A builder of small machine tools and handling axes, which also rents its machines out by the month, needs an AC servomotor for their horizontal axes. Rented machines run two shifts, are splashed with coolant, and are often moved and reconnected in a hurry. Between hires a fitter must be able to change the motor's sensors with the motor still on the machine. What holds the frame together must stand repeated opening.

The drive sits in a cabinet. It accepts either a resolver, read every millisecond in 4,096 steps a turn, or an analogue speed signal with switched rotor-position signals. It must be warned before the winding overheats. Each axis has its own position scale, and needs no holding with the power off.

The maker is a motor works with machining, winding, assembly and test. Its suppliers offer mouldings, forgings, pressings, castings, profiles, sheet work, sintered parts, electronics and catalogue parts.

| Target | Value |
|---|---|
| Yearly volume | 1,500 |
| Torque | 3 N m continuous at 3,000 rpm; 9 N m peak |
| Slowest steady feed | 10 rpm |
| Drive output | 230 V three-phase; 5 A continuous, 12 A peak |
| Shaft load | 400 N across at mid-key, 100 N along |
| Bearing life at that load, 3,000 rpm | 15,000 h |
| Room, without connectors | 95 mm square, 270 mm behind the flange face |
| Connectors, unplugged | Up to 85 mm above the shaft axis |
| Mass | 6 kg at most |
| Surroundings | 40 °C air, IP65, on a 250 x 250 x 6 mm metal plate |
| Machine face | IEC 60072 FF100: spigot 80 j6 x 3, four 7 mm holes on a 100 circle |
| Shaft end | 14 j6 x 30, key 5 x 5 x 20, M5 centre thread |
| Existing cables | One power, one signal, M26 x 1.5 couplings, from above |

**Design reasoning**

**Turns, heat and the air gap**

The continuous point is 3 N m × 314 rad/s = 942 W. The drive's current and voltage box in the winding. I choose six poles and 18 slots, with nine coils of 43 turns, three in series for each phase. I estimate 1.15 mWb a pole, so the torque constant is 3/√2 × 3 pole pairs × 129 turns × 1.15 mWb × 0.96 = 0.91 N m/A, where 0.96 allows for the staggered rotor described below. That means 3.3 A continuous and 10 A peak. With 35 turns a coil, the peak would take 12.2 A, over the drive's limit. With 60, the back EMF at 3,000 rpm would reach 230 V and leave nothing to drive current. At 43 it is 0.91/√3 × 314 = 165 V.

The 0.67 mm wire carries 3.3/0.353 = 9.3 A/mm², which is high for an enclosed motor. The copper loses 3 × 3.3² × 1.7 Ω = 56 W cold, and about 95 W hot, when the current rises to some 3.6 A. I estimate 130 °C in the winding on the given plate, still to be tested. A thermistor bead for 145 °C goes into the end turns of each phase to warn the drive.

The stack is 85 long and 72 across, with a 42 bore round a 41 rotor. At 9 N m the mean shear in the gap is 9/(2π × 0.0205² × 0.085) = 40 kPa.

With 18 slots and six poles, cogging repeats every 20° slot pitch, which would spoil slow feeds. I could skew the slots by one pitch, but over 85 mm that is 7.3 mm at the bore, and every liner and wedge would have to twist. Instead I keep the slots straight and split the rotor into three like cores, staggered by a third of a pitch. Each sits on one shaft key by a different one of its three keyways. The cores are sintered, because ribs and keyways all run along the pressing direction. The ribs leave each magnet tile 0.15 a side. Glue and a 0.3 glass band hold the tiles, which pull outward with only 0.0103 kg × 314² × 0.0187 m = 19 N each at 3,000 rpm.

**The shaft and its two bearings**

The bearing centres lie 18 and 173 behind the flange face, and the side load acts 15 in front of it. The front bearing takes 400 × 188/155 = 485 N and the rear one 85 N. In front I use a 6203. A 15 mm bore would leave only a 0.5 step above the 14 mm shaft end, and the seal's lead-in would use all of it. With 175 N of thrust, the 100 N load plus 75 N of spring, the equivalent load is about 600 N. A 9.55 kN rating then gives (9,550/600)³ million turns, or some 22,000 h.

The front bearing is fixed both ways, its outer ring clamped by a cap. The rear 6201 slides, because an aluminium frame outgrows a steel shaft by about 155 × 11×10⁻⁶ × 60 K = 0.1 mm. It runs in a knurled steel sleeve, since a bare aluminium seat would open as it warms. The sleeve is bored after pressing in, true to the shield's register.

The C45 shaft's nominal stress is highest at the inner end of the output keyway. There 4 N m of bending and 9 N m of torque give under 40 MPa before notch effects, so a notch factor of three makes 120 MPa, against some 250 of fatigue strength. The seal's track is hardened and all seats are ground.

**A frame that opens from behind**

Mass decides the body's metal. Its section is about 26 cm² over 12.6 cm, so in cast iron it would weigh 1.5 kg more and take my 5 kg estimate past the limit. I extrude it in 6063, 84 square, and the die gives the corner grooves for the tie rods. The stator shrinks into it with 0.1 of interference, and a dowel backs the grip when the aluminium is hot.

Long screws can't come from the front, because the flange covers their circle. Screws from the rear could bite into the front shield's base, but that is 6.5 of cast aluminium, opened again and again. So four M5 rods go in from behind, into steel sleeve nuts that enter sideways through the 27.5 gap behind the flange. Each rod fills 11.5 of its sleeve nut and 5.5 of its dome nut. At 3 N m a rod pulls about 3/(0.2 × 0.005) = 3 kN. With friction of 0.1 at 40 mm radius, the joints hold 48 N m against 9.

Front shield, end ring, rear shield and feedback housing are gravity die castings in A356, with draft on the cored faces and stock where they are turned. The front shield's neck needs two side cores, which leave a fine seam. The four registers are alike, 74 across with 0.05 of play, and each O-ring is squeezed by 20 percent. The rods lie outside these seals. A greased lip seal guards the shaft.

The 255,000 laminations a year come from a progressive die. Covers and plates are laser cut, small round parts are turned, and gaskets are die cut.

**Speed down to 10 rpm**

A resolver would be one sturdy part. But one step in 4,096 each millisecond is 14.6 rpm, coarser than the slowest feed. A bought brushless tachogenerator gives 3 V per 1,000 rpm, so 30 mV at 10 rpm. Three Hall latches, not drawn yet, 40° apart over a six-pole ring magnet, give commutation. The price is a board, a magnet hub and more wires.

Timing is built in. The shaft's keys lie on one line with a north pole of the rotor. A dowel clocks the motor's stator, and an index pin the tachogenerator's. The pin's notch leaves 5° each way for trimming, after which three clamps hold it. A steel plate parts the two magnetic fields.

Tachogenerator, magnet and board come out through the feedback housing's 62 opening, under the rear cover, since the tachogenerator's flange is only 48. Twelve signal wires lie in a service loop, and the board's sockets face the fitter. The phase leads run along the rear end turns, tied down, and rise through a grommet. The earth lead ends on the rear shield. Straight connectors keep within the height, so I need no angled ones.

**Putting it together**

The wound, impregnated stator goes into the hot body from the front. While the rear is open I wire the power connector and tie its leads, then fit the end ring. The balanced rotor carries its bearings, cap and front shield, and enters on a fixture against the magnets' pull. Rear shield, feedback housing and rods follow, then sensors, signal connector and cover.

**What holds, and what must be proved**

- Continuous torque: met on current. Iron losses and warm magnets raise the 3.3 A to an estimated 3.6 A at 3,000 rpm, within the drive's 5 A. The winding temperature is to be tested, as is how soon the beads warn the drive at peak current.
- Peak torque: to be tested. The torque constant asks for 10 A of the drive's 12 A, but warm magnets and saturating teeth will use some of that margin, and at 3,000 rpm inductance counts too.
- 10 rpm feed: to be tested with the drive.
- Shaft load: met in strength, at 120 MPa in the shaft. Above 75 N of rearward thrust the spring is overcome, and the shaft shifts by the front bearing's play; a wave washer of over 100 N must prevent that, with the life worked out again.
- Bearing life: met by rating, at 22,000 h against 15,000. Grease life is to be tested.
- Room: met in 95 square by 270, at 86 wide, 87 high over the rating plate's rivets, and 241 long with the cover's screw heads.
- Connectors: met, at 73 above the axis against 85.
- Mass: 5 kg estimated, to be weighed.
- IP65: to be tested.
- Flange, shaft end and couplings: met in size: spigot 80 x 3, four 7 holes on 100, shaft 14 x 30, key 5 x 5 x 20, M5, M26 x 1.5. The j6 of spigot and shaft end isn't among the model's tolerances yet.
- Volume: not shown. The processes suit 1,500 a year, but cycle times have to be worked out.
- Drive signals: open. The tachogenerator sends three alternating phases; the buyer must say whether the drive takes them, or the Hall board needs a circuit that makes one speed signal.
- Hurried reconnection: ribs and unlike pin patterns keep plugs from mating wrongly, but the buyer must confirm the cables' pin layout, and wear is to be tested.
- Sensor change on the machine: met in access for tachogenerator and Hall board, though the Hall edges must be trimmed again to the back EMF, a routine still to be worked out for a coupled shaft; missed for the thermistors, which are set in the winding. Before release a second chain of beads must be laid in as a spare, its plug waiting behind the rear cover, so that the fitter only changes plugs; its room in the end turns has to be worked out, since lead ties go round four of the other six crowns and leave one phase without a free one. The model still lacks this spare chain.
- Repeated opening: met for the connectors' screws; not yet shown for the tie rods, whose pull grows to some 5.5 kN when the frame warms by 60 K: over the sleeve nut's wall of 16.7 mm² that is 330 MPa, so its steel grade must be fixed; to be tested for the screws of rear cover, sensor clamps and earth lug, which turn in cast aluminium and need steel inserts if they wear; missed for the power connector, which can't be exchanged without opening the rear until its leads get slack, whose room has to be found. Screws that form threads in aluminium would wear them with frequent changes, so both connectors have plain M4 screws in steel thread inserts. Under lock washer, base and gasket, 10 - 0.9 - 2.2 - 0.8 = 6.1 of each screw goes in, and fills all 4 of an insert that ends 4.3 deep. The holes are 6.7 deep, which leaves about 1.4 of wall to the stator's seat.

Two more limits stay. There is no brake and no position encoder, so the motor suits only axes like these. And only 21.5 is free between the flange and the sleeve nuts' heads, so the mounting screws must be short hexagon ones, turned with an open spanner.

design.py (build123d, millimetres) builds the pieces and their assembly, and ends with product, the parts list, where each made piece names the folder of its shop programs. Its other words: bodies: what moves as one, the first standing still; joins: how the copies of a body hold; joints: a tree, each at 0 in the pose drawn; cables: drawn only; order: each copy with the way it comes from, and how far; show: about six seconds of the product at work; stands: false if it is held, hung or bolted down; mounted: what a wall, door or bench holds; part_of: the larger machine; in_place: wound, tied or threaded where it sits; yearly: how many are made in a year; spec: the ratings, loads, sizes and flows of such a product; drives: what moves each axis; tools: tool points with their payload; tolerances: datums, sizes and fits that matter, by piece. Part 1 of 3:

FILE: design.py
"""Brushless AC servomotor, 84 mm frame: 3 N m, 3,000 rpm, 230 V, with tachogenerator and Hall sensors.

Round pieces are built about their own Z, which points to the shaft end, with Y up.
A station (..._Z) is measured along the shaft from the flange face.
"""

from math import ceil, cos, radians, sin, tan

from build123d import *


# ---- Flange, IEC 60072 FF100 ----
FLANGE_W, FLANGE_T, FLANGE_CORNER_D, FLANGE_EDGE_R = 86, 9, 116, 2
SPIGOT_D, SPIGOT_H = 80, 3
MOUNT_PCD, MOUNT_HOLE_D = 100, 7
DISH_D, DISH_FLOOR_D, DISH_FLOOR_Z, DISH_R = 70, 62, -1, 2
SHAFT_HOLE_D = 19
AXIS_HEIGHT = FLANGE_W / 2
LEAD = 0.5  # lead-in chamfer of bores, spigots and shaft ends

# ---- Frame ----
NECK_D, NECK_L, NECK_R = 82, 27.5, 2
SEAM_W, SEAM_H, SEAM_L = 0.8, 0.15, 14  # where the side cores meet, between the turned ends of the neck
FRAME_W, FRAME_CORNER_D, FRAME_EDGE_R = 84, 110, 3
BASE_T, RING_T, BODY_L, REAR_T = 6.5, 7.5, 126, 7
BASE_Z = -FLANGE_T - NECK_L
RING_Z = BASE_Z - BASE_T
BODY_Z = RING_Z - RING_T
REAR_Z = BODY_Z - BODY_L
HOUSING_Z = REAR_Z - REAR_T
CORNER_ANGLE = 45
TIE_PCD, TIE_D, TIE_HOLE_D, TIE_GROOVE_W, GROOVE_EDGE_R = 96, 5, 5.5, 7, 0.5
TIE_L, TIE_THREAD_L, TIE_Z = 160, 20, BASE_Z - 0.5  # run home in either nut, a rod still fills the other
SLEEVE_NUT_D, SLEEVE_NUT_L, SLEEVE_NUT_HOLE_D = 6.8, 12, 7
WASHER_M5_T = 1
CAST_R, CORE_DRAFT, SKIN_DRAFT = 2, 2, 1

# ---- Registers: all four are alike, each with an O-ring ----
REGISTER_D, REGISTER_PLAY, REGISTER_L, REGISTER_DEPTH, REGISTER_BORE = 74, 0.05, 4.5, 4.7, 68
ORING_BORE, ORING_CORD, ORING_GROOVE_D, ORING_GROOVE_W, ORING_LAND = 71, 1.5, 71.6, 2.15, 1

# ---- Fixed bearing 6203 under a cap, lip seal, retaining ring DIN 471 ----
FRONT_BEARING, FRONT_BEARING_Z = (17, 40, 12), -12
FRONT_SHOULDER_Z = FRONT_BEARING_Z - FRONT_BEARING[2]
SEAL_D, SEAL_W, SEAL_Z, ABUTMENT_D, ABUTMENT_L = 30, 7, -3, 35, 1
SEAL_LEAD_L = 1.4  # a lead-in of 20 degrees for the lips
SHAFT_CLIP_D, SHAFT_CLIP_T, CLIP_PLAY = 16.2, 1, 0.1
FRONT_HUB_D, FRONT_HUB_Z, FRONT_WALL_Z = 50, -27.2, -8
RIB_COUNT, RIB_T = 4, 7  # the ribs take the cap's screws
CAP_D, CAP_T, CAP_PLAY, CAP_EDGE, CAP_SEAT_D, CAP_SEAT_Z = 59, 4, 0.1, 0.3, 62, -26
CAP_PCD, CAP_SCREW_L = 52, 10  # outside the rotor, so that a straight driver passes it
CAP_GAP = 0.25  # to the seat, so that the cap's spigot clamps even the narrowest outer ring
CAP_SPIGOT_L = FRONT_SHOULDER_Z - CAP_SEAT_Z + CAP_GAP

# ---- Floating bearing 6201 in a steel sleeve, with a wave washer ----
REAR_BEARING, REAR_BEARING_Z = (12, 32, 10), -168
REAR_HUB_D, REAR_HUB_L, REAR_BOSS_L, REAR_HOLE_D = 44, 9.5, REAR_T + REGISTER_L, 14
SLEEVE_D, SLEEVE_L, SLEEVE_PRESS = 36, 13, 0.06
SLEEVE_BORE = REAR_BEARING[1] + 0.02  # 32 G6, in which the bearing slides; bored after the sleeve is pressed in
SLEEVE_Z = REAR_Z + REAR_HUB_L - SLEEVE_L
WAVE_D, WAVE_BORE, WAVE_T, WAVE_COUNT, WAVE_SQUEEZE = 31.4, 26, 0.4, 3, 1
WAVE_GAP = REAR_BEARING_Z - REAR_BEARING[2] - SLEEVE_Z

# ---- Stator: 18 slots, 6 poles, 9 coils of 43 turns in star; 0.91 N m/A, 1.7 ohm a phase ----
STATOR_D, STATOR_BORE, STATOR_SHRINK, BODY_BORE = 72, 42, 0.1, 70
LAMINATION_T, LAMINATIONS, STACK_Z = 0.5, 170, -56.5
STACK_L = LAMINATION_T * LAMINATIONS
STACK_MID_Z = STACK_Z - STACK_L / 2
SLOTS, TOOTH_W, SLOT_R, SLOT_MOUTH_W, SLOT_SHOULDER, PUNCH_R = 18, 3.9, 2.85, 2, 22, 0.3
SLOT_PITCH = 360 / SLOTS
SLOT_CENTRE = (SLOT_R + TOOTH_W / 2) / sin(radians(SLOT_PITCH / 2))
CLEATS, CLEAT_W, CLEAT_T, CLEAT_LIP, CLEAT_BEND_R, CLEAT_ANGLE = 3, 4, 0.8, 3, 0.4, 30
NOTCH_W, NOTCH_FLOOR = 4.2, 33.6
DOWEL_D, DOWEL_L, DOWEL_PRESS, DOWEL_ANGLE, DOWEL_Z = 4, 8, 0.03, 90, -61  # under the rating plate; guides the stack in and takes its torque when hot
LINER_T, LINER_CUFF, WEDGE_T, WEDGE_R, WEDGE_LAP = 0.25, 2.5, 0.5, 0.3, 2.5
LINER_L, LINER_START = STACK_L + 2 * LINER_CUFF, SLOT_SHOULDER + PUNCH_R
WEDGE_END = LINER_START + WEDGE_LAP
COILS, COIL_SPAN, END_TURN_RISE, END_TURN_SPREAD = 9, 3 * SLOT_PITCH, 13, 1.2
END_TURN_START, CROWN_H = 22.5, END_TURN_SPREAD * (SLOT_R - LINER_T)  # inner radius where it leaves the slot, and half its thickness
INNER_LAYER, OUTER_LAYER = (22.7, 27), (27.5, 31.8)  # radii of the end turns where two coils cross
CROSSING_ANGLE, CROSSING_H = SLOT_PITCH, 9.7  # from a coil's middle and from the liner's end
SEPARATOR_W, SEPARATOR_L, LACE_W, LACE_T, LACE_H = 6, 7, 1.5, 0.4, 10
# Coils by their index; three neighbours are one of each phase
LEAD_COILS, STAR_COILS, SENSED_COILS, TIED_COILS = (5, 6, 7), (2, 3, 4), (3, 4, 5), (7, 8, 0, 1)
THERMISTOR_D, THERMISTOR_L = 3, 5  # a bead lies in the end winding, along the underside of each sensed coil's crown
THERMISTOR_R, THERMISTOR_H, THERMISTOR_TILT = 23.4, 3.6, 22  # its foot, from the axis and from the crown's middle
SLEEVING_T, SLEEVING_LAP = 0.5, 3  # its closed sleeve, which reaches on over the leads

# ---- Rotor: three like cores with six tiles each, staggered by a third of a slot pitch ----
CORE_D, CORE_BORE, CORE_SHRINK, BALANCE_D, BALANCE_T = 34.4, 20, 0.04, 39, 5
POLES, MAGNET_RINGS, MAGNET_T, MAGNET_L, MAGNET_ARC, BAND_T = 6, 3, 3, 28, 50, 0.3
CORE_FIT, CORE_RIB_W, CORE_RIB_H, CORE_RIB_R, CORE_ROOT_R = 0.02, 2.7, 1.4, 0.5, 0.15  # the ribs leave a tile 0.15 each side
CORE_KEY_W, CORE_KEY_L, CORE_KEY_DEPTH, CORE_KEY_PLAY, CORE_KEYWAY_R = 6, 70, 3.5, 0.06, 12.8  # DIN 6885
CORE_L = MAGNET_L + 0.3  # room for the longest tile
ROTOR_L, STAGGER = MAGNET_RINGS * CORE_L, SLOT_PITCH / MAGNET_RINGS
CORE_Z = STACK_MID_Z - ROTOR_L / 2
# From the middle of a north pole; each core sits on the key by another of its keyways
CORE_KEYWAYS = [720 * k / POLES - STAGGER * (k - 1) for k in range(MAGNET_RINGS)]

# ---- Shaft: end 14 j6 x 30 with key DIN 6885 A 5 x 5 x 20 and a tapped centre hole M5 ----
SHAFT_D, SHAFT_END_L, SHAFT_END_CHAMFER, SHAFT_POSE = 14, 30, 0.8, 6
KEY_ANGLE = 90 + SHAFT_POSE  # all three keys, and a north pole of rotor, tachogenerator and commutation magnet
KEY_W, KEY_L, KEY_DEPTH, KEY_Z, KEY_PRESS = 5, 20, 3, 15, 0.03
KEY_DIMPLE_D, KEY_DIMPLE_DEPTH = 3.4, 0.15
END_THREAD, END_THREAD_L, END_DRILL_L, END_SINK_D = 5, 15, 17, 5.6  # depths
COLLAR_D, BACK_D, PASS_D, JOURNAL_PRESS = 23, 17, 11.6, 0.01
COLLAR_Z, BACK_Z = CORE_Z + ROTOR_L + BALANCE_T, CORE_Z - BALANCE_T
PASS_Z = REAR_BEARING_Z - REAR_BEARING[2] - 1
TAIL_D, TAIL_PLAY, TAIL_Z, TAIL_L = 10, 0.03, -188, 20
TAIL_KEY_W, TAIL_KEY_L, TAIL_KEY_DEPTH, TAIL_KEY_Z, HUB_KEYWAY_R = 3, 16, 1.8, -198.5, 6.4  # DIN 6885
TAIL_THREAD, TAIL_THREAD_L, RELIEF_D, RELIEF_W = 6, 9.5, 4.6, 2
SHAFT_TAIL_Z = TAIL_Z - TAIL_L - TAIL_THREAD_L
# Grooves as (floor diameter, from, to); keyways P9 as (seat diameter, width, length, depth, middle)
SHAFT_GROOVES = [(SHAFT_CLIP_D, FRONT_BEARING_Z - CLIP_PLAY, FRONT_BEARING_Z + SHAFT_CLIP_T), (RELIEF_D, TAIL_Z - TAIL_L - RELIEF_W, TAIL_Z - TAIL_L)]
KEYWAYS = [(SHAFT_D, KEY_W - KEY_PRESS, KEY_L, KEY_DEPTH, KEY_Z), (TAIL_D, TAIL_KEY_W - KEY_PRESS, TAIL_KEY_L, TAIL_KEY_DEPTH, TAIL_KEY_Z),
           (CORE_BORE, CORE_KEY_W - KEY_PRESS, CORE_KEY_L, CORE_KEY_DEPTH, STACK_MID_Z)]

# ---- Feedback housing and its cover ----
HOUSING_D, HOUSING_L, COLLAR_L = 83, 53, 4.5
PADS_ACROSS, TOP_PAD_W, SIDE_PAD_W, PAD_EDGE_R, TOP_PAD_RISE = 85, 49, 37, 1.5, 2
EAR_W, EAR_T, EAR_SPOT_D, EAR_SPOT_DEPTH = 12, 7, 12.5, 1.2
HOUSING_BORE, RIM_T, OPENING_D = 70.5, 9, 62
COVER_D, COVER_T = 82, 3
COVER_PCD, COVER_SCREW_L = 74, 8
COVER_GROOVE_BORE, COVER_GROOVE_W, COVER_GROOVE_DEPTH = 64.3, 2.2, 1.15
COVER_RING_BORE = 63  # stretched by 2 percent, it hugs the groove's inner wall
COVER_GROOVE = (COVER_GROOVE_BORE, COVER_GROOVE_BORE + 2 * COVER_GROOVE_W)
COVER_Z = HOUSING_Z - HOUSING_L

# ---- Tachogenerator, commutation magnet and Hall board ----
TACHO_FLANGE_D, TACHO_FLANGE_T, TACHO_D, TACHO_BORE, TACHO_L, TACHO_SEAT_DEPTH, TACHO_PLAY = 48, 4, 45, 28, 16, 2, 0.05
TACHO_Z = REAR_Z - REAR_BOSS_L + TACHO_SEAT_DEPTH
SCREEN_Z = TACHO_Z - TACHO_L
INDEX_D, INDEX_L, INDEX_PROUD, INDEX_HOLE_L, INDEX_R, INDEX_ANGLE = 3, 8, 2, 7, 21.5, 90  # the pin that clocks the tachogenerator's stator
INDEX_TRIM = 5  # degrees that its notch leaves each way, to time the Hall edges
CLAMP_PCD, CLAMP_ANGLE, CLAMP_D, CLAMP_HEEL_D, CLAMP_T, CLAMP_SCREW_L = 55, 30, 9.5, 6.5, 2, 10
CLAMP_HEEL_L = TACHO_FLANGE_T - TACHO_SEAT_DEPTH - 0.1  # short, so that the rim grips first
SCREEN_T, SCREEN_HOLE_D = 1, 18
HUB_D, HUB_T, HUB_NECK_D, HUB_NECK_L, HUB_PILOT_L = 28, 3, 16, 2, 3
RING_MAGNET_BORE, RING_MAGNET_T, RING_MAGNET_FLAT = 18, 5, 7.55  # the flat lies in the middle of a south pole, opposite the key
HUB_L, HUB_PILOT_D, HUB_FLAT = HUB_NECK_L + HUB_T + HUB_PILOT_L, RING_MAGNET_BORE - 0.1, RING_MAGNET_FLAT - 0.05
TAIL_NUT_H = 6
SPACER_PCD, SPACER_L, SPACER_STUD_L = 38, 10, 6
BOARD_D, BOARD_T, BOARD_HOLE_D, BOARD_SCREW_HOLE_D = 48, 1.6, 14, 3.2
BOARD_Z = SCREEN_Z - SCREEN_T - SPACER_L
HALL_R = (HUB_D + RING_MAGNET_BORE) / 4
# JST GH top-entry sockets: poles, angle on the board, radius of the middle
SOCKETS = {"Signal": (12, 90, 18.5), "Tacho": (4, 210, 20), "Thermistor": (2, 330, 20)}
SOCKET_PITCH, SOCKET_W, SOCKET_H, PLUG_IN, PLUG_OUT = 1.25, 4.25, 4.05, 3, 3.25
BUSH_R, BUSH_D, BUSH_BORE = 29, 7.5, 3.5  # plug and lug pass the hole before the slit bush goes in
BUSH_ANGLES = {"Thermistor": 210, "Earth": 120}
EARTH_R, EARTH_ANGLE, EARTH_SCREW_L = 29.5, 60, 8  # on the rear shield's turned rear face
LUG_D, LUG_T, LUG_REACH, LUG_BARREL_D, LUG_BARREL_L, LUG_ANGLE = 6.6, 0.8, 11, 3.4, 5, 160
LUG_H = LUG_BARREL_D / 2 + 0.1

# ---- Connectors: M26 x 1.5 barrels on square bases ----
POWER_Z, SIGNAL_Z = -154.5, -216.5
CONNECTOR_W, CONNECTOR_R, CONNECTOR_T, CONNECTOR_PITCH, CONNECTOR_THREAD, CONNECTOR_SCREW_L = 37, 4, 2.2, 29, 4, 10
BARREL_D, BARREL_ROOT_D, BARREL_BORE, BARREL_PITCH, BARREL_FOOT, BARREL_TOP = 26, 24.4, 21.5, 1.5, 3.5, 14
SHROUD_D, SHROUD_BORE, SHROUD_L, NUT_AF, NUT_D, NUT_L = 20, 18, 8.5, 22.5, 24.5, 5.2
POWER_H, SIGNAL_H, POWER_NUT_ANGLE, SIGNAL_NUT_ANGLE = 30, 28.8, 45, 15
POWER_PIN_D, SIGNAL_PIN_D, PIN_RECESS, POWER_PIN_ANGLE, SIGNAL_PIN_ANGLE = 2, 1.2, 3.2, 5, 45
EARTH_PIN_ANGLE, EARTH_PIN_LEAD, STRAP_W, STRAP_T = POWER_PIN_ANGLE + 180, 1, 3.5, 1  # earth makes first, and is strapped to the shell
POWER_PIN_R, SIGNAL_PIN_R = 6, (6.3, 2.5)
LEAD_HOLE_D, BARREL_SEAT_D, INSERT_FOOT, CONTACT_PRESS = 20, 23.5, 4, 0.04
POWER_HOLE_Z = POWER_Z - 3.5  # set back, so that it opens behind the end turns
GROMMET_BORE, GROMMET_L, GROMMET_RIM_D, GROMMET_RIM_T, GROMMET_SEAT_DEPTH = 18, 9, 22, 1, 1.2
LOCK_WASHER_T = 0.9
GASKET_T, GASKET_SET = 1, 0.8  # free and squeezed
SEAT_Y = FRAME_W / 2

# ---- Wires: 0.75 mm2 power leads, sleeved coil links, AWG 28 signal wires ----
POWER_WIRE_D, LINK_D, SIGNAL_WIRE_D = 1.6, 1.2, 0.9
LINK_R, LINK_LIFT = (26.3, 27.6, 28.9), 2.6
LEAD_R, LEAD_PITCH, LEAD_RISE_ANGLES = 30.5, 1.7, (60, 68, 78)  # the phase leads lie side by side behind the end turns
END_TURN_Z = STACK_MID_Z - LINER_L / 2 - END_TURN_RISE
CROWN_Z = END_TURN_Z - CROWN_H + END_TURN_SPREAD * LINER_T
LANE_Z = [CROWN_Z - LINK_LIFT - LEAD_PITCH * k for k in range(3)]
THERMISTOR_Z = END_TURN_Z + THERMISTOR_H
POWER_BEND_R, SIGNAL_BEND_R = 5.5, 3.2
SENSOR_WIRE_R, EARTH_LOOP_Z = 33.8, -204
SENSOR_WIRE_Z = THERMISTOR_Z + (SENSOR_WIRE_R - THERMISTOR_R) * tan(radians(THERMISTOR_TILT))
LOOM_LOW, LOOM_HIGH, LOOM_Z = 5, 27, -233  # service loop of the signal wires, between the shaft's end and the cover

# ---- Rating plate ----
PLATE_W, PLATE_L, PLATE_T, PLATE_R, PLATE_Z = 70, 30, 0.5, 0.5, -67
RIVET_PITCH, RIVET_D, RIVET_L, RIVET_HEAD_D, RIVET_HOLE_L = (65, 25.5), 1.6, 3, 3, 2.7

# ---- Screw holes: ISO 273 clearances; blind threads as (thread depth, drill depth) ----
CLEAR_M3, CLEAR_M4 = 3.4, 4.5
THREAD_INSERT_D, THREAD_INSERT_L, THREAD_INSERT_SINK = 4.9, 4, 0.3  # steel wire inserts for the connectors' screws
TAP_DRILL = {3: 2.5, 4: 3.3, 5: 4.2, THREAD_INSERT_D: 4.2}
CLAMP_TAP, EARTH_TAP, COVER_TAP, CAP_TAP = (7.5, 8.5), (7.5, 8.7), (6.4, 7.4), (7.5, 8.5)
CONNECTOR_TAP = (4.8, 6.7)  # for the thread inserts; 1.4 of wall stays to the stator's seat, and 1.2 to the rear register


def polar(r, angle):
    return r * cos(radians(angle)), r * sin(radians(angle))


def circle_of(pcd, count, first):
    """Points evenly spaced on a pitch circle."""
    return [polar(pcd / 2, first + 360 * k / count) for k in range(count)]


def grid_of(across, along):
    """The four corners of a hole pattern."""
    return [(i * across / 2, j * along / 2) for i, j in ((1, 1), (-1, 1), (-1, -1), (1, -1))]


def taper(length, angle):
    """By how much a diameter changes over a length with draft."""
    return 2 * length * tan(radians(angle))


SLOT_ANGLES = [SLOT_PITCH * k for k in range(SLOTS)]
COIL_ANGLES = [SLOT_PITCH / 2 + 360 * k / COILS for k in range(COILS)]
CLEAT_ANGLES = [CLEAT_ANGLE + 360 * k / CLEATS for k in range(CLEATS)]
NOTCH_ANGLES = [*CLEAT_ANGLES, DOWEL_ANGLE]
TIE_POINTS = circle_of(TIE_PCD, 4, CORNER_ANGLE)
MOUNT_POINTS = circle_of(MOUNT_PCD, 4, CORNER_ANGLE)
COVER_POINTS = circle_of(COVER_PCD, 4, CORNER_ANGLE)
CAP_POINTS = circle_of(CAP_PCD, RIB_COUNT, CORNER_ANGLE)
BUSH_POINTS = [polar(BUSH_R, a) for a in BUSH_ANGLES.values()]
CLAMP_POINTS = circle_of(CLAMP_PCD, 3, CLAMP_ANGLE)
SPACER_POINTS = circle_of(SPACER_PCD, 3, CLAMP_ANGLE)
CONNECTOR_POINTS = grid_of(CONNECTOR_PITCH, CONNECTOR_PITCH)
RIVET_POINTS = grid_of(*RIVET_PITCH)
EARTH_PIN, *POWER_PINS = [*circle_of(2 * POWER_PIN_R, 6, EARTH_PIN_ANGLE), (0, 0)]
PHASE_PINS = circle_of(2 * POWER_PIN_R, 6, POWER_PIN_ANGLE)[:3]
SIGNAL_PINS = [*circle_of(2 * SIGNAL_PIN_R[0], 9, SIGNAL_PIN_ANGLE), *circle_of(2 * SIGNAL_PIN_R[1], 3, SIGNAL_PIN_ANGLE)]


# ======== Sketches that several pieces share ========

def section(*corners):
    """Half section of a round shape: corners are (diameter, z), or (diameter, z, radius) where rounded."""
    with BuildSketch(Plane.XZ) as half:
        Polygon(*[(c[0] / 2, c[1]) for c in corners], align=None)
        for d, z, radius in (c for c in corners if len(c) == 3):
            fillet(half.vertices().sort_by_distance((d / 2, z))[0], radius)
    return half.sketch


def bush(outer, bore, length, lead=LEAD):
    """Half section of a ring on z = 0, with all four edges chamfered."""
    return section((bore, lead), (bore + 2 * lead, 0), (outer - 2 * lead, 0), (outer, lead),
                   (outer, length - lead), (outer - 2 * lead, length), (bore + 2 * lead, length), (bore, length - lead))


def spigot(z, way):
    """Corners of a register's spigot with its O-ring groove, from its root at z to its tip."""
    d, groove_end = REGISTER_D - REGISTER_PLAY, ORING_LAND + ORING_GROOVE_W
    steps = [(d, 0), (d, ORING_LAND), (ORING_GROOVE_D, ORING_LAND), (ORING_GROOVE_D, groove_end), (d, groove_end),
             (d, REGISTER_L - LEAD), (d - 2 * LEAD, REGISTER_L)]
    return [(dia, z + way * along) for dia, along in steps]


def recess(z, way):
    """Corners of a register's recess, from its mouth at z to its floor."""
    return [(REGISTER_D + 2 * LEAD, z), (REGISTER_D, z + way * ORING_LAND), (REGISTER_D, z + way * REGISTER_DEPTH)]


def clipped_square(width, corner_d, edge_r):
    with BuildSketch() as outline:
        Rectangle(width, width)
        Circle(corner_d / 2, mode=Mode.INTERSECT)
        fillet(outline.vertices(), edge_r)
    return outline.sketch


def flange_outline():
    return clipped_square(FLANGE_W, FLANGE_CORNER_D, FLANGE_EDGE_R)


def frame_outline():
    return clipped_square(FRAME_W, FRAME_CORNER_D, FRAME_EDGE_R)


def tapped(thread, depths):
    """Half section of a blind tapped hole that goes down from z = 0, with the drill's point."""
    core, (threaded, drilled) = TAP_DRILL[thread], depths
    return section((0, 0), (thread, 0), (thread, -threaded), (core, -threaded), (core, -drilled), (0, -drilled - 0.18 * core))


def top_face(z):
    """The frame's top face at a place along it; X runs across and Y toward the rear."""
    return Plane((0, SEAT_Y, z), x_dir=(1, 0, 0), z_dir=(0, 1, 0))


def rear_face(z):
    """A plane that faces the rear; its X is the piece's -X."""
    return Plane((0, 0, z), x_dir=(-1, 0, 0), z_dir=(0, 0, -1))


# ======== Frame ========

def front_pocket():
    """The cored room between the front shield's neck and hub, with its ribs."""
    mouth_z = RING_Z - REGISTER_L
    with BuildPart() as pocket:
        revolve(section((0, mouth_z), (REGISTER_BORE, mouth_z),
                        (REGISTER_BORE - taper(FRONT_WALL_Z - mouth_z, CORE_DRAFT), FRONT_WALL_Z, CAST_R),
                        (FRONT_HUB_D + taper(FRONT_WALL_Z - FRONT_HUB_Z, CORE_DRAFT), FRONT_WALL_Z, CAST_R),
                        (FRONT_HUB_D, FRONT_HUB_Z), (0, FRONT_HUB_Z)), Axis.Z)
        with BuildSketch(Plane.XY.offset(FRONT_HUB_Z)) as ribs:
            with PolarLocations((FRONT_HUB_D + REGISTER_BORE) / 4, RIB_COUNT, CORNER_ANGLE):
                Rectangle(REGISTER_BORE - FRONT_HUB_D, RIB_T)
        extrude(ribs.sketch, FRONT_WALL_Z - FRONT_HUB_Z + 1, taper=-CORE_DRAFT, mode=Mode.SUBTRACT)
    return pocket.part


def neck_seams():
    """The fine ridge along each side of the neck."""
    with BuildPart() as seams:
        with BuildSketch(Plane.XY.offset(BASE_Z + NECK_L / 2)):
            with PolarLocations(NECK_D / 2, 2):
                Polygon((-SEAM_H, -SEAM_W), (SEAM_H, 0), (-SEAM_H, SEAM_W), align=None)
        extrude(amount=SEAM_L / 2, both=True)
    return seams.part


def make_front_shield():
    """Flange, neck and base in one casting; the origin is the middle of the flange face."""
    seat_d, tip_z = FRONT_BEARING[1], RING_Z - REGISTER_L
    step_z = FRONT_BEARING_Z + ABUTMENT_L
    with BuildPart() as shield:
        revolve(section((0, DISH_FLOOR_Z), (DISH_FLOOR_D, DISH_FLOOR_Z, DISH_R), (DISH_D, SPIGOT_H), (SPIGOT_D - 2 * LEAD, SPIGOT_H),
                        (SPIGOT_D, SPIGOT_H - LEAD), (SPIGOT_D, 0), (FLANGE_CORNER_D + 2, 0), (FLANGE_CORNER_D + 2, -FLANGE_T),
                        (NECK_D, -FLANGE_T, NECK_R), (NECK_D, BASE_Z, NECK_R), (FLANGE_CORNER_D, BASE_Z), (FLANGE_CORNER_D, RING_Z),
                        *spigot(RING_Z, -1), (0, tip_z)), Axis.Z)
        # Square flange and square base
        for outline, z, depth in ((flange_outline(), -FLANGE_T, FLANGE_T), (frame_outline(), RING_Z, BASE_T + NECK_R)):
            with BuildSketch(Plane.XY.offset(z)):
                Circle(FLANGE_CORNER_D)
                add(outline, mode=Mode.SUBTRACT)
            extrude(amount=depth, mode=Mode.SUBTRACT)
        add(neck_seams())
        add(front_pocket(), mode=Mode.SUBTRACT)
        # Seats of seal, bearing and cap, and the cap's screws
        revolve(section((0, 0), (SHAFT_HOLE_D, 0), (SHAFT_HOLE_D, SEAL_Z), (SEAL_D, SEAL_Z), (SEAL_D, step_z + LEAD),
                        (SEAL_D + 2 * LEAD, step_z), (ABUTMENT_D, step_z), (ABUTMENT_D, FRONT_BEARING_Z), (seat_d, FRONT_BEARING_Z),
                        (seat_d, CAP_SEAT_Z + LEAD), (seat_d + 2 * LEAD, CAP_SEAT_Z), (CAP_SEAT_D, CAP_SEAT_Z), (CAP_SEAT_D, FRONT_HUB_Z), (0, FRONT_HUB_Z)),
                Axis.Z, mode=Mode.SUBTRACT)
        with Locations(rear_face(CAP_SEAT_Z)):
            with Locations(*CAP_POINTS):
                add(make_tapped_hole(3, CAP_TAP), mode=Mode.SUBTRACT)
        with Locations(*MOUNT_POINTS):
            Hole(MOUNT_HOLE_D / 2, FLANGE_T)
        with Locations(*[(x, y, BASE_Z) for x, y in TIE_POINTS]):
            Hole(SLEEVE_NUT_HOLE_D / 2, BASE_T)
    return shield.part


def make_bearing_cap():
    """Its spigot centres in the bearing's seat and clamps the outer ring; the origin is in the spigot's end."""
    spigot_d, back_z = FRONT_BEARING[1] - CAP_PLAY, -CAP_SPIGOT_L - CAP_T
    with BuildPart() as cap:
        revolve(section((ABUTMENT_D, 0), (spigot_d - 2 * CAP_EDGE, 0), (spigot_d, -CAP_EDGE), (spigot_d, -CAP_SPIGOT_L), (CAP_D, -CAP_SPIGOT_L),
                        (CAP_D, back_z), (ABUTMENT_D, back_z)), Axis.Z)
        with Locations(*CAP_POINTS):
            Hole(CLEAR_M3 / 2)
    return cap.part


def make_end_ring():
    """Closes the corner grooves and centres the front shield; the origin is in its front face."""
    with BuildPart() as ring:
        extrude(frame_outline(), -(RING_T + REGISTER_L))
        revolve(section(*recess(0, -1), (REGISTER_BORE, -REGISTER_DEPTH), (REGISTER_BORE, -RING_T - REGISTER_L),
                        *spigot(-RING_T, -1)[::-1], (2 * FRAME_W, -RING_T), (2 * FRAME_W, 0)), Axis.Z, mode=Mode.INTERSECT)
        with Locations(*TIE_POINTS):
            Hole(SLEEVE_NUT_HOLE_D / 2)
    return ring.part


def body_profile():
    """The extruded section, with a groove for a tie rod in each corner."""
    with BuildSketch() as profile:
        Rectangle(FRAME_W, FRAME_W)
        Circle(FRAME_CORNER_D / 2, mode=Mode.INTERSECT)
        with PolarLocations(TIE_PCD / 2 + TIE_GROOVE_W, 4, CORNER_ANGLE):
            SlotCenterToCenter(2 * TIE_GROOVE_W, TIE_GROOVE_W, mode=Mode.SUBTRACT)
        fillet([v for v in profile.vertices() if Vector(v).length > FRAME_CORNER_D / 2 - 0.01], GROOVE_EDGE_R)
    return profile.sketch


def make_body():
    """Stator housing; the origin is in its front face."""
    stop_z = STACK_Z - STACK_L - BODY_Z
    with BuildPart() as body:
        extrude(body_profile(), -BODY_L)
        # Registers, and the stator's seat with its shoulder
        revolve(section((0, 0), *recess(0, -1), (STATOR_D + 2 * LEAD, -REGISTER_DEPTH), (STATOR_D, -REGISTER_DEPTH - LEAD),
                        (STATOR_D, stop_z), (BODY_BORE, stop_z), (BODY_BORE, REGISTER_DEPTH - BODY_L),
                        *recess(-BODY_L, 1)[::-1], (0, -BODY_L)), Axis.Z, mode=Mode.SUBTRACT)
        with Locations(top_face(POWER_HOLE_Z - BODY_Z)):
            CounterBoreHole(LEAD_HOLE_D / 2, GROMMET_RIM_D / 2, GROMMET_SEAT_DEPTH, SEAT_Y / 2)
        with Locations(top_face(POWER_Z - BODY_Z)):
            with Locations(*CONNECTOR_POINTS):
                add(make_tapped_hole(THREAD_INSERT_D, CONNECTOR_TAP), mode=Mode.SUBTRACT)
        with Locations(top_face(DOWEL_Z - BODY_Z)):
            Hole((DOWEL_D - DOWEL_PRESS) / 2, SEAT_Y / 2)
        with Locations(top_face(PLATE_Z - BODY_Z)):
            with Locations(*RIVET_POINTS):
                Hole(RIVET_D / 2, RIVET_HOLE_L)
    return body.part


def rear_pocket():
    """Corners of the cast trough between the rear shield's spigot and hub, from the spigot's tip to the hub's."""
    return [(REGISTER_BORE, REGISTER_L), (REGISTER_BORE - taper(REGISTER_L, CORE_DRAFT), 0, CAST_R / 2),
            (REAR_HUB_D + taper(REAR_HUB_L, CORE_DRAFT), 0, CAST_R / 2), (REAR_HUB_D, REAR_HUB_L)]


def make_rear_shield():
    """Carries the floating bearing in front and the tachogenerator behind; the origin is in its front joint face."""
    floor_z, seat_z = REAR_HUB_L - SLEEVE_L, TACHO_SEAT_DEPTH - REAR_BOSS_L
    with BuildPart() as shield:
        extrude(frame_outline(), REAR_BOSS_L, both=True)
        revolve(section((2 * FRAME_W, 0), *spigot(0, 1), *rear_pocket(), (SLEEVE_D + 2 * LEAD, REAR_HUB_L), (SLEEVE_D, REAR_HUB_L - LEAD),
                        (SLEEVE_D, floor_z), (REAR_HOLE_D, floor_z), (REAR_HOLE_D, seat_z), (TACHO_FLANGE_D, seat_z),
                        (TACHO_FLANGE_D, LEAD - REAR_BOSS_L), (TACHO_FLANGE_D + 2 * LEAD, -REAR_BOSS_L),
                        *spigot(-REAR_T, -1)[::-1], (2 * FRAME_W, -REAR_T)), Axis.Z, mode=Mode.INTERSECT)
        with Locations(*TIE_POINTS):
            Hole(TIE_HOLE_D / 2)
        # Lead bushes, index pin, earth screw and the sensor clamps' screws
        with Locations(*BUSH_POINTS):
            Hole(BUSH_D / 2)
        with Locations(Location((*polar(INDEX_R, INDEX_ANGLE), seat_z), (0, 180, 0))):
            add(make_drilled_hole(INDEX_D - DOWEL_PRESS, INDEX_HOLE_L), mode=Mode.SUBTRACT)
        with Locations(Location((*polar(EARTH_R, EARTH_ANGLE), -REAR_BOSS_L), (0, 180, 0))):
            add(make_tapped_hole(4, EARTH_TAP), mode=Mode.SUBTRACT)
        with Locations(rear_face(-REAR_BOSS_L)):
            with Locations(*CLAMP_POINTS):
                add(make_tapped_hole(3, CLAMP_TAP), mode=Mode.SUBTRACT)
    return shield.part


def make_tapped_hole(thread, depths):
    with BuildPart() as hole:
        revolve(tapped(thread, depths), Axis.Z)
    return hole.part


def make_drilled_hole(d, depth):
    """Goes down from z = 0, and ends in the drill's point."""
    with BuildPart() as hole:
        revolve(section((0, 0), (d, 0), (d, -depth), (0, -depth - 0.18 * d)), Axis.Z)
    return hole.part


def housing_skin(stock=0):
    """The feedback housing's cast outside, with stock on both ends: barrel, four pads and four ears, drafted both ways from the pads' front end."""
    parting, collar_l, barrel_l = Plane.XY.offset(-COLLAR_L), COLLAR_L + stock, HOUSING_L - COLLAR_L + stock
    with BuildPart() as skin:
        revolve(section((0, stock), (HOUSING_D - taper(collar_l, CORE_DRAFT), stock), (HOUSING_D, -COLLAR_L),
                        (HOUSING_D - taper(barrel_l, SKIN_DRAFT), -HOUSING_L - stock), (0, -HOUSING_L - stock)), Axis.Z)
        for width, height, rise in ((TOP_PAD_W, PADS_ACROSS + TOP_PAD_RISE, TOP_PAD_RISE / 2), (PADS_ACROSS, SIDE_PAD_W, 0)):
            with BuildSketch(parting):
                with Locations((0, rise)):
                    RectangleRounded(width, height, PAD_EDGE_R)
            extrude(amount=-barrel_l, taper=SKIN_DRAFT)
        with BuildSketch(parting) as ears:
            with PolarLocations(TIE_PCD / 2 - EAR_W / 2, 4, CORNER_ANGLE):
                SlotCenterToCenter(EAR_W, EAR_W)
        extrude(ears.sketch, collar_l, taper=CORE_DRAFT)
        extrude(ears.sketch, COLLAR_L - EAR_T - EAR_SPOT_DEPTH, taper=CORE_DRAFT)
    return skin.part


def housing_room():
    """Corners of the cored room, from the register's floor to the rim."""
    rim_z = RIM_T - HOUSING_L
    return [(HOUSING_BORE, -REGISTER_DEPTH), (HOUSING_BORE - taper(-REGISTER_DEPTH - rim_z, CORE_DRAFT), rim_z, CAST_R)]


def make_feedback_housing():
    """Covers the sensors and carries the signal connector; the origin is in its front face."""
    with BuildPart() as housing:
        add(housing_skin())
        revolve(section((0, 0), *recess(0, -1), *housing_room(), (OPENING_D, RIM_T - HOUSING_L), (OPENING_D, -HOUSING_L), (0, -HOUSING_L)),
                Axis.Z, mode=Mode.SUBTRACT)
        # Connector pad, milled level with the body
        with Locations(top_face(SIGNAL_Z - HOUSING_Z)):
            Box(TOP_PAD_W + 2, 2 * HOUSING_L, SEAT_Y, align=(Align.CENTER, Align.CENTER, Align.MIN), mode=Mode.SUBTRACT)
            Hole(LEAD_HOLE_D / 2, SEAT_Y / 2)
            with Locations(*CONNECTOR_POINTS):
                add(make_tapped_hole(THREAD_INSERT_D, CONNECTOR_TAP), mode=Mode.SUBTRACT)
        with Locations(rear_face(-EAR_T)):
            with Locations(*TIE_POINTS):
                Hole(TIE_HOLE_D / 2, EAR_T)
                Cylinder(EAR_SPOT_D / 2, 2 * EAR_SPOT_DEPTH, align=(Align.CENTER, Align.CENTER, Align.MIN), mode=Mode.SUBTRACT)
        # O-ring groove and screws of the cover
        with BuildSketch(Plane.XY.offset(-HOUSING_L)):
            Circle(COVER_GROOVE[1] / 2)
            Circle(COVER_GROOVE[0] / 2, mode=Mode.SUBTRACT)
        extrude(amount=COVER_GROOVE_DEPTH, mode=Mode.SUBTRACT)
        with Locations(rear_face(-HOUSING_L)):
            with Locations(*COVER_POINTS):
                add(make_tapped_hole(3, COVER_TAP), mode=Mode.SUBTRACT)
    return housing.part


def make_disc(outer, bore, thickness, points, hole_d):
    """A flat disc on z = 0 with screw holes, and a middle hole unless the bore is 0."""
    with BuildPart() as disc:
        with BuildSketch():
            Circle(outer / 2)
            if bore:
                Circle(bore / 2, mode=Mode.SUBTRACT)
            with Locations(*points):
                Circle(hole_d / 2, mode=Mode.SUBTRACT)
        extrude(amount=thickness)
    return disc.part


def make_rear_cover():
    return make_disc(COVER_D, 0, COVER_T, COVER_POINTS, CLEAR_M3)


def make_connector_gasket():
    with BuildPart() as gasket:
        with BuildSketch():
            RectangleRounded(CONNECTOR_W, CONNECTOR_W, CONNECTOR_R)
            Circle(LEAD_HOLE_D / 2, mode=Mode.SUBTRACT)
            with Locations(*CONNECTOR_POINTS):
                Circle(CLEAR_M4 / 2, mode=Mode.SUBTRACT)
        extrude(amount=GASKET_T)
    return gasket.part


def make_rating_plate():
    with BuildPart() as plate:
        with BuildSketch():
            RectangleRounded(PLATE_W, PLATE_L, PLATE_R)
            with Locations(*RIVET_POINTS):
                Circle(RIVET_D / 2 + 0.1, mode=Mode.SUBTRACT)
        extrude(amount=PLATE_T)
    return plate.part


def make_tie_rod():
    """Threaded M5 at both ends."""
    with BuildPart() as rod:
        Cylinder(TIE_D / 2, TIE_L, align=(Align.CENTER, Align.CENTER, Align.MAX))
        chamfer(rod.edges().filter_by(GeomType.CIRCLE), LEAD)
    return rod.part


def make_bearing_sleeve():
    """Its outside is knurled, so that it stays fast in the hot shield."""
    with BuildPart() as sleeve:
        revolve(bush(SLEEVE_D + SLEEVE_PRESS, SLEEVE_BORE, SLEEVE_L), Axis.Z)
    return sleeve.part


# ======== Stator ========

def slot_corners(inset, start):
    """A slot along +X, inset from its walls and cut off at a radius: flank, round bottom, flank."""
    half, radius = radians(SLOT_PITCH / 2), SLOT_R - inset
    x, y = SLOT_CENTRE - radius * sin(half), radius * cos(half)
    mouth = y - (x - start) * tan(half)
    return [(start, -mouth), (x, -y), (SLOT_CENTRE + radius, 0), (x, y), (start, mouth)]


def pear(corners, plane=Plane.XY):
    with BuildSketch(plane) as shape:
        with BuildLine():
            Polyline(corners[3], corners[4], corners[0], corners[1])
            ThreePointArc(*corners[1:4])
        make_face()
    return shape.sketch


def make_stator_lamination():
    with BuildSketch() as slot:
        add(pear(slot_corners(0, SLOT_SHOULDER)))
        fillet(slot.vertices().group_by(Axis.X)[0], PUNCH_R)
        with Locations((SLOT_SHOULDER - 1, 0)):
            Rectangle(3, SLOT_MOUTH_W)
    with BuildPart() as lamination:
        with BuildSketch():
            Circle((STATOR_D + STATOR_SHRINK) / 2)
            Circle(STATOR_BORE / 2, mode=Mode.SUBTRACT)
            with PolarLocations(0, SLOTS):
                add(slot.sketch, mode=Mode.SUBTRACT)
            with Locations(*[Location(polar(NOTCH_FLOOR, a), a) for a in NOTCH_ANGLES]):
                Rectangle(NOTCH_W, NOTCH_W, align=(Align.MIN, Align.CENTER), mode=Mode.SUBTRACT)
        extrude(amount=LAMINATION_T)
    return lamination.part


def make_stack_cleat():
    """Lies in a notch of the stack and grips both its ends; the origin is the middle of its outer face."""
    with BuildPart() as cleat:
        with BuildSketch(Plane.XZ) as side:
            Rectangle(CLEAT_LIP + CLEAT_T, STACK_L + 2 * CLEAT_T, align=(Align.MAX, Align.CENTER))
            with Locations((-CLEAT_T, 0)):
                Rectangle(CLEAT_LIP, STACK_L, align=(Align.MAX, Align.CENTER), mode=Mode.SUBTRACT)
            fillet(side.vertices().group_by(Axis.X)[-1], CLEAT_BEND_R + CLEAT_T)
            fillet([v for v in side.vertices() if abs(v.X + CLEAT_T) < 0.01], CLEAT_BEND_R)
        extrude(amount=CLEAT_W / 2, both=True)
    return cleat.part


def make_slot_liner():
    """Film folded to the slot, down to its shoulders; the origin is on the motor's axis."""
    with BuildPart() as liner:
        with BuildSketch():
            add(pear(slot_corners(0, LINER_START)))
            add(pear(slot_corners(LINER_T, SLOT_SHOULDER)), mode=Mode.SUBTRACT)
        extrude(amount=LINER_L / 2, both=True)
    return liner.part


def wedge_outline(inset):
    """Within the wedge's back and legs, inset from their outside."""
    fold, tip = (slot_corners(LINER_T + inset, r) for r in (SLOT_SHOULDER + inset, WEDGE_END))
    with BuildSketch() as outline:
        Polygon(tip[-1], fold[-1], fold[0], tip[0], align=None)
        fillet(outline.vertices().group_by(Axis.X)[0], WEDGE_R + WEDGE_T - inset)
    return outline.sketch


def wedge_channel():
    with BuildSketch() as channel:
        add(wedge_outline(0))
        add(wedge_outline(WEDGE_T), mode=Mode.SUBTRACT)
    return channel.sketch


def make_slot_wedge():
    """Shuts the slot's mouth; its legs lie inside the liner and lap it. The origin is on the motor's axis."""
    with BuildPart() as wedge:
        extrude(wedge_channel(), LINER_L / 2, both=True)
    return wedge.part


def end_turn_section(turn):
    """The bundle of wires, turn degrees along its arch: it leaves its slot into the inner layer and comes down in the outer."""
    def blend(a, b, start, end):
        t = min(max((turn - start) / (end - start), 0), 1)
        return [u + (v - u) * t * t * (3 - 2 * t) for u, v in zip(a, b)]

    corners = slot_corners(LINER_T, END_TURN_START)
    slot = (corners[0][0], corners[2][0], 1)
    sizes = blend(slot, (*INNER_LAYER, END_TURN_SPREAD), 0, 30)
    sizes = blend(sizes, (*OUTER_LAYER, END_TURN_SPREAD), 60, 120)
    near, far, spread = blend(sizes, slot, 150, 180)
    angle = -COIL_SPAN / 2 * cos(radians(turn))
    way = Vector(*polar(sin(radians(turn)), angle + 90), cos(radians(turn)))
    plane = Plane((0, 0, LINER_L / 2 + END_TURN_RISE * sin(radians(turn))), x_dir=polar(1, angle), z_dir=way)
    return pear([(near + (x - slot[0]) * (far - near) / (slot[1] - slot[0]), y * spread) for x, y in corners], plane)


def make_stator_coil():
    """The origin is in the middle of the stack; 43 turns through two slots are drawn as one bundle"""
    with BuildPart() as coil:
        arch = loft([end_turn_section(7.5 * k) for k in range(25)])
        mirror(arch, Plane.XY)
        with BuildSketch():
            with PolarLocations(0, 2, -COIL_SPAN / 2, 2 * COIL_SPAN):
                add(pear(slot_corners(LINER_T, WEDGE_END)) + wedge_outline(WEDGE_T))
        extrude(amount=LINER_L / 2, both=True)
    return coil.part


def make_phase_separator():
    """Film between two coils where they cross; the origin is on the motor's axis."""
    radius = OUTER_LAYER[0]
    arc = SEPARATOR_W / (radians(1) * radius)
    with BuildPart() as separator:
        with BuildSketch(Plane.XZ.rotated((0, 0, -arc / 2))):
            with Locations((radius, 0)):
                Rectangle(LINER_T, SEPARATOR_L, align=(Align.MAX, Align.CENTER))
        revolve(axis=Axis.Z, revolution_arc=arc)
    return separator.part


def make_lacing():
    """A turn of glass cord round a crossing; the origin is on the motor's axis."""
    near, far = INNER_LAYER[0], OUTER_LAYER[1]
    with BuildPart() as lacing:
        with BuildSketch(Plane.XZ):
            with Locations(((near + far) / 2, 0)):
                RectangleRounded(far - near + 2 * LACE_T, LACE_H + 2 * LACE_T, 1.5 + LACE_T)
                RectangleRounded(far - near, LACE_H, 1.5, mode=Mode.SUBTRACT)
        extrude(amount=LACE_W / 2, both=True)
    return lacing.part


def make_lead_tie():
    """A turn of glass cord that binds links and phase leads to a coil's crown; the origin is on the motor's axis, level with the crown."""
    near, far = ((a + b) / 2 for a, b in zip(INNER_LAYER, OUTER_LAYER))
    radius, first = POWER_WIRE_D / 2, LANE_Z[0] - END_TURN_Z
    corners = [(near + LACE_T, CROWN_H - radius), (far - LACE_T, CROWN_H - radius), (LEAD_R, first),
               (LEAD_R, LANE_Z[-1] - END_TURN_Z), (near + LACE_T, first)]
    with BuildSketch() as bundle:
        Polygon(*corners[::-1], align=None)
    with BuildPart() as tie:
        with BuildSketch(Plane.XZ):
            offset(bundle.sketch, radius + LACE_T)
            offset(bundle.sketch, radius, mode=Mode.SUBTRACT)
        extrude(amount=LACE_W / 2, both=True)
    return tie.part


def make_thermistor():
    """Stands on z = 0, with its leads at the top."""
    with BuildPart() as bead:
        Cylinder(THERMISTOR_D / 2, THERMISTOR_L, align=(Align.CENTER, Align.CENTER, Align.MIN))
        fillet(bead.edges().filter_by(GeomType.CIRCLE), 0.5)
    return bead.part


def make_thermistor_sleeve():
    """Second insulation between winding and bead, in the bead's coordinates."""
    outer, top = THERMISTOR_D + 2 * SLEEVING_T, THERMISTOR_L + SLEEVING_LAP
    with BuildPart() as sleeve:
        revolve(section((0, -SLEEVING_T), (outer, -SLEEVING_T, 1), (outer, top), (THERMISTOR_D, top), (THERMISTOR_D, 0), (0, 0)), Axis.Z)
    return sleeve.part


# ======== Rotor ========

def shaft_steps():
    """The shaft's diameters from its output end back, each with the station where it ends."""
    return [(SHAFT_D, 0), (FRONT_BEARING[0] + JOURNAL_PRESS, FRONT_SHOULDER_Z), (COLLAR_D, COLLAR_Z), (CORE_BORE + CORE_SHRINK, BACK_Z),
            (BACK_D, REAR_BEARING_Z), (REAR_BEARING[0] + JOURNAL_PRESS, PASS_Z), (PASS_D, TAIL_Z),
            (TAIL_D - TAIL_PLAY, TAIL_Z - TAIL_L), (TAIL_THREAD, SHAFT_TAIL_Z)]


def shaft_corners():
    """The shaft's outline, with a lead-in on each step that a part is pushed onto."""
    steps, corners, z = shaft_steps(), [], SHAFT_END_L
    for k, (d, end_z) in enumerate(steps):
        lead = 0 if d in (COLLAR_D, PASS_D) else min(LEAD, (d - steps[k + 1][0]) / 2) if 2 < k < len(steps) - 1 else LEAD
        if k < 2:
            across, along = (LEAD, SEAL_LEAD_L) if k else (SHAFT_END_CHAMFER, SHAFT_END_CHAMFER)
            corners += [(d - 2 * across, z), (d, z - along), (d, end_z)]
        else:
            corners += [(d, z), (d, end_z + lead), (d - 2 * lead, end_z)]
        z = end_z
    return [c for k, c in enumerate(corners) if k == 0 or abs(c[0] - corners[k - 1][0]) + abs(c[1] - corners[k - 1][1]) > 0.001]


def keyway_outline(d, width, length, depth, z):
    with BuildSketch(Plane((0, d / 2 - depth, z), x_dir=(0, 0, 1), z_dir=(0, 1, 0))) as floor:
        SlotOverall(length, width)
    return floor.sketch


def make_shaft():
    """The origin is at the shoulder that lies in the flange face."""
    with BuildPart() as shaft:
        revolve(section((0, SHAFT_END_L), *shaft_corners(), (0, SHAFT_TAIL_Z)), Axis.Z)
        for d, low, high in SHAFT_GROOVES:
            revolve(section((d, low), (COLLAR_D, low), (COLLAR_D, high), (d, high)), Axis.Z, mode=Mode.SUBTRACT)
        with Locations((0, 0, SHAFT_END_L)):
            add(make_tapped_hole(END_THREAD, (END_THREAD_L, END_DRILL_L)), mode=Mode.SUBTRACT)
            CounterSinkHole(END_THREAD / 2, END_SINK_D / 2, 1, 60)
        for keyway in KEYWAYS:
            extrude(keyway_outline(*keyway), SHAFT_D / 2, mode=Mode.SUBTRACT)
    return shaft.part


def core_outline():
    """Six seats for the tiles, between ribs; the middle of a north pole lies on +X."""
    with BuildSketch() as outline:
        Circle(CORE_D / 2)
        with PolarLocations(CORE_D / 2, POLES, 180 / POLES):
            RectangleRounded(2 * CORE_RIB_H, CORE_RIB_W, CORE_RIB_R)
        fillet([v for v in outline.vertices() if abs(Vector(v).length - CORE_D / 2) < 0.001], CORE_ROOT_R)
    return outline.sketch

def core_opening(bore):
    with BuildSketch() as opening:
        Circle(bore / 2)
        with Locations(*[Rot(0, 0, a) for a in CORE_KEYWAYS]):
            Rectangle(CORE_KEYWAY_R, CORE_KEY_W + CORE_KEY_PLAY, align=(Align.MIN, Align.CENTER))
        fillet([v for v in opening.vertices() if Vector(v).length > CORE_KEYWAY_R], 0.25)
    return opening.sketch


def make_rotor_core():
    """Its ribs space the tiles, and its keyways clock and stagger them."""
    bore = CORE_BORE + CORE_SHRINK - CORE_FIT
    with BuildPart() as core:
        with BuildSketch():
            add(core_outline())
            add(core_opening(bore), mode=Mode.SUBTRACT)
        extrude(amount=CORE_L)
        revolve(section((0, 0), (bore + 2 * LEAD, 0), (bore - 1, 2 * LEAD), (bore - 1, CORE_L - 2 * LEAD), (bore + 2 * LEAD, CORE_L), (0, CORE_L)),
                Axis.Z, mode=Mode.SUBTRACT)
    return core.part


def make_balancing_ring():
    """Drilled to balance the rotor; it also shuts in the magnets."""
    with BuildPart() as ring:
        revolve(bush(BALANCE_D, CORE_BORE, BALANCE_T), Axis.Z)
    return ring.part


def make_rotor_magnet():
    with BuildPart() as tile:
        with BuildSketch(Plane.XZ):
            with Locations((CORE_D / 2, 0)):
                Rectangle(MAGNET_T, MAGNET_L, align=Align.MIN)
        revolve(axis=Axis.Z, revolution_arc=MAGNET_ARC)
    return tile.part


def make_ring(outer, bore, thickness):
    """A plain ring on z = 0: washers, thread inserts and the rotor's band."""
    with BuildPart() as ring:
        with BuildSketch():
            Circle(outer / 2)
            Circle(bore / 2, mode=Mode.SUBTRACT)
        extrude(amount=thickness)
    return ring.part


def make_rotor_band():
    return make_ring(CORE_D + 2 * (MAGNET_T + BAND_T), CORE_D + 2 * MAGNET_T, ROTOR_L)


# ======== Feedback ========

def tail_keyway():
    with BuildSketch() as keyway:
        Rectangle(HUB_KEYWAY_R, TAIL_KEY_W, align=(Align.MIN, Align.CENTER))
    return keyway.sketch


def make_tacho_stator():
    """Servo flange on z = 0, body toward -Z; its maker sets notch and tapped holes to its winding."""
    with BuildPart() as stator:
        revolve(section((TACHO_BORE, 0), (TACHO_FLANGE_D - 2 * LEAD, 0), (TACHO_FLANGE_D - TACHO_PLAY, -LEAD), (TACHO_FLANGE_D - TACHO_PLAY, -TACHO_FLANGE_T),
                        (TACHO_D, -TACHO_FLANGE_T), (TACHO_D, -TACHO_L), (TACHO_BORE, -TACHO_L)), Axis.Z)
        with Locations(*[(x, y, -TACHO_L) for x, y in SPACER_POINTS]):
            Hole(3 / 2, SPACER_STUD_L + 1)
        with Locations(Location(polar(INDEX_R + INDEX_D / 2, INDEX_ANGLE), INDEX_ANGLE)):
            Box(2 * INDEX_D + 1, INDEX_D + taper(INDEX_R, INDEX_TRIM), 2 * INDEX_PROUD + 1, mode=Mode.SUBTRACT)
    return stator.part


def make_tacho_rotor():
    """Magnet ring on a keyed hub, in the stator's coordinates."""
    front_z, ring_d = TAIL_Z - TACHO_Z, TACHO_BORE - 1
    with BuildPart() as rotor:
        revolve(section((TAIL_D, front_z), (ring_d, front_z), (ring_d, 2 - TACHO_L), (HUB_NECK_D, 2 - TACHO_L),
                        (HUB_NECK_D, -TACHO_L), (TAIL_D, -TACHO_L)), Axis.Z)
        extrude(tail_keyway(), -TACHO_L, mode=Mode.SUBTRACT)
    return rotor.part


def make_sensor_clamp():
    """Its rim bears on the tachogenerator's flange; its heel, at z = 0, tips onto the rear shield as the screw draws."""
    top = CLAMP_HEEL_L + CLAMP_T
    with BuildPart() as clamp:
        revolve(section((CLEAR_M3, 0), (CLAMP_HEEL_D, 0), (CLAMP_HEEL_D, CLAMP_HEEL_L), (CLAMP_D, CLAMP_HEEL_L),
                        (CLAMP_D, top), (CLEAR_M3, top)), Axis.Z)
    return clamp.part


def make_screen_plate():
    """Keeps the commutation magnet's field out of the tachogenerator."""
    return make_disc(TACHO_D, SCREEN_HOLE_D, SCREEN_T, SPACER_POINTS, CLEAR_M3)


def make_magnet_hub():
    """Back iron of the commutation magnet, which a flat on the pilot clocks to the keyway; the neck is on z = 0."""
    seat_z = HUB_NECK_L + HUB_T
    with BuildPart() as hub:
        revolve(section((TAIL_D, LEAD), (TAIL_D + 2 * LEAD, 0), (HUB_NECK_D, 0), (HUB_NECK_D, HUB_NECK_L), (HUB_D, HUB_NECK_L), (HUB_D, seat_z),
                        (HUB_PILOT_D, seat_z), (HUB_PILOT_D, HUB_L - LEAD), (HUB_PILOT_D - 2 * LEAD, HUB_L), (TAIL_D, HUB_L)), Axis.Z)
        extrude(tail_keyway(), HUB_L, mode=Mode.SUBTRACT)
        with Locations((-HUB_FLAT, 0, seat_z)):
            Box(HUB_PILOT_D, HUB_PILOT_D, HUB_PILOT_L, align=(Align.MAX, Align.CENTER, Align.MIN), mode=Mode.SUBTRACT)
    return hub.part


def make_commutation_magnet():
    with BuildPart() as ring:
        with BuildSketch():
            Circle(HUB_D / 2)
            Circle(RING_MAGNET_BORE / 2, mode=Mode.SUBTRACT)
            with Locations((-RING_MAGNET_FLAT, 0)):
                Rectangle(2, RING_MAGNET_BORE, align=(Align.MAX, Align.CENTER))
        extrude(amount=RING_MAGNET_T)
    return ring.part


def make_hall_board():
    return make_disc(BOARD_D, BOARD_HOLE_D, BOARD_T, SPACER_POINTS, BOARD_SCREW_HOLE_D)


def make_socket(poles):
    """JST GH top-entry socket on z = 0."""
    with BuildPart() as socket:
        Box(SOCKET_W, SOCKET_PITCH * poles + 3.25, SOCKET_H, align=(Align.CENTER, Align.CENTER, Align.MIN))
        with Locations((0, 0, SOCKET_H)):
            Box(SOCKET_W - 1.4, SOCKET_PITCH * (poles + 1), PLUG_IN, align=(Align.CENTER, Align.CENTER, Align.MAX), mode=Mode.SUBTRACT)
    return socket.part


def make_plug(poles):
    """JST GH plug with its latch, in the socket's coordinates."""
    with BuildPart() as plug:
        with Locations((0, 0, SOCKET_H + PLUG_OUT)):
            Box(SOCKET_W - 1.4 + CONTACT_PRESS, SOCKET_PITCH * (poles + 1), PLUG_IN + PLUG_OUT, align=(Align.CENTER, Align.CENTER, Align.MAX))
            Box(SOCKET_W / 2 + 0.5, 2, PLUG_OUT - 0.5, align=(Align.MIN, Align.CENTER, Align.MAX))
    return plug.part


def make_spacer():
    """Hexagon spacer on z = 0 with an M3 stud below."""
    with BuildPart() as spacer:
        with BuildSketch():
            RegularPolygon(5 / 2, 6, major_radius=False)
        extrude(amount=SPACER_L)
        Cylinder(3 / 2, SPACER_STUD_L, align=(Align.CENTER, Align.CENTER, Align.MAX))
        with Locations((0, 0, SPACER_L)):
            Hole(3 / 2, SPACER_STUD_L)
    return spacer.part


def make_grommet(hole, bore, length, rim_d, rim_t):
    """Its rim lies on z = 0, and its tube is drawn into the hole."""
    with BuildPart() as grommet:
        revolve(section((bore, rim_t), (rim_d, rim_t), (rim_d, 0), (hole + 0.2, 0), (hole + 0.2, -length), (bore, -length)), Axis.Z)
    return grommet.part


def make_lead_bush():
    return make_grommet(BUSH_D, BUSH_BORE, REAR_BOSS_L, BUSH_D + 1.5, 1.5)


def make_lead_grommet():
    return make_grommet(LEAD_HOLE_D, GROMMET_BORE, GROMMET_L - GROMMET_SEAT_DEPTH, GROMMET_RIM_D - 0.2, GROMMET_RIM_T)


def make_earth_lug():
    """Narrow ring terminal on z = 0, with its crimp barrel toward +X."""
    with BuildPart() as lug:
        with BuildSketch():
            Circle(LUG_D / 2)
            Rectangle(LUG_REACH - 1, 3, align=(Align.MIN, Align.CENTER))
            Circle(4.3 / 2, mode=Mode.SUBTRACT)
        extrude(amount=LUG_T)
        with BuildSketch(Plane.YZ.offset(LUG_REACH)):
            with Locations((0, LUG_H)):
                Circle(LUG_BARREL_D / 2)
        extrude(amount=-LUG_BARREL_L)
    return lug.part
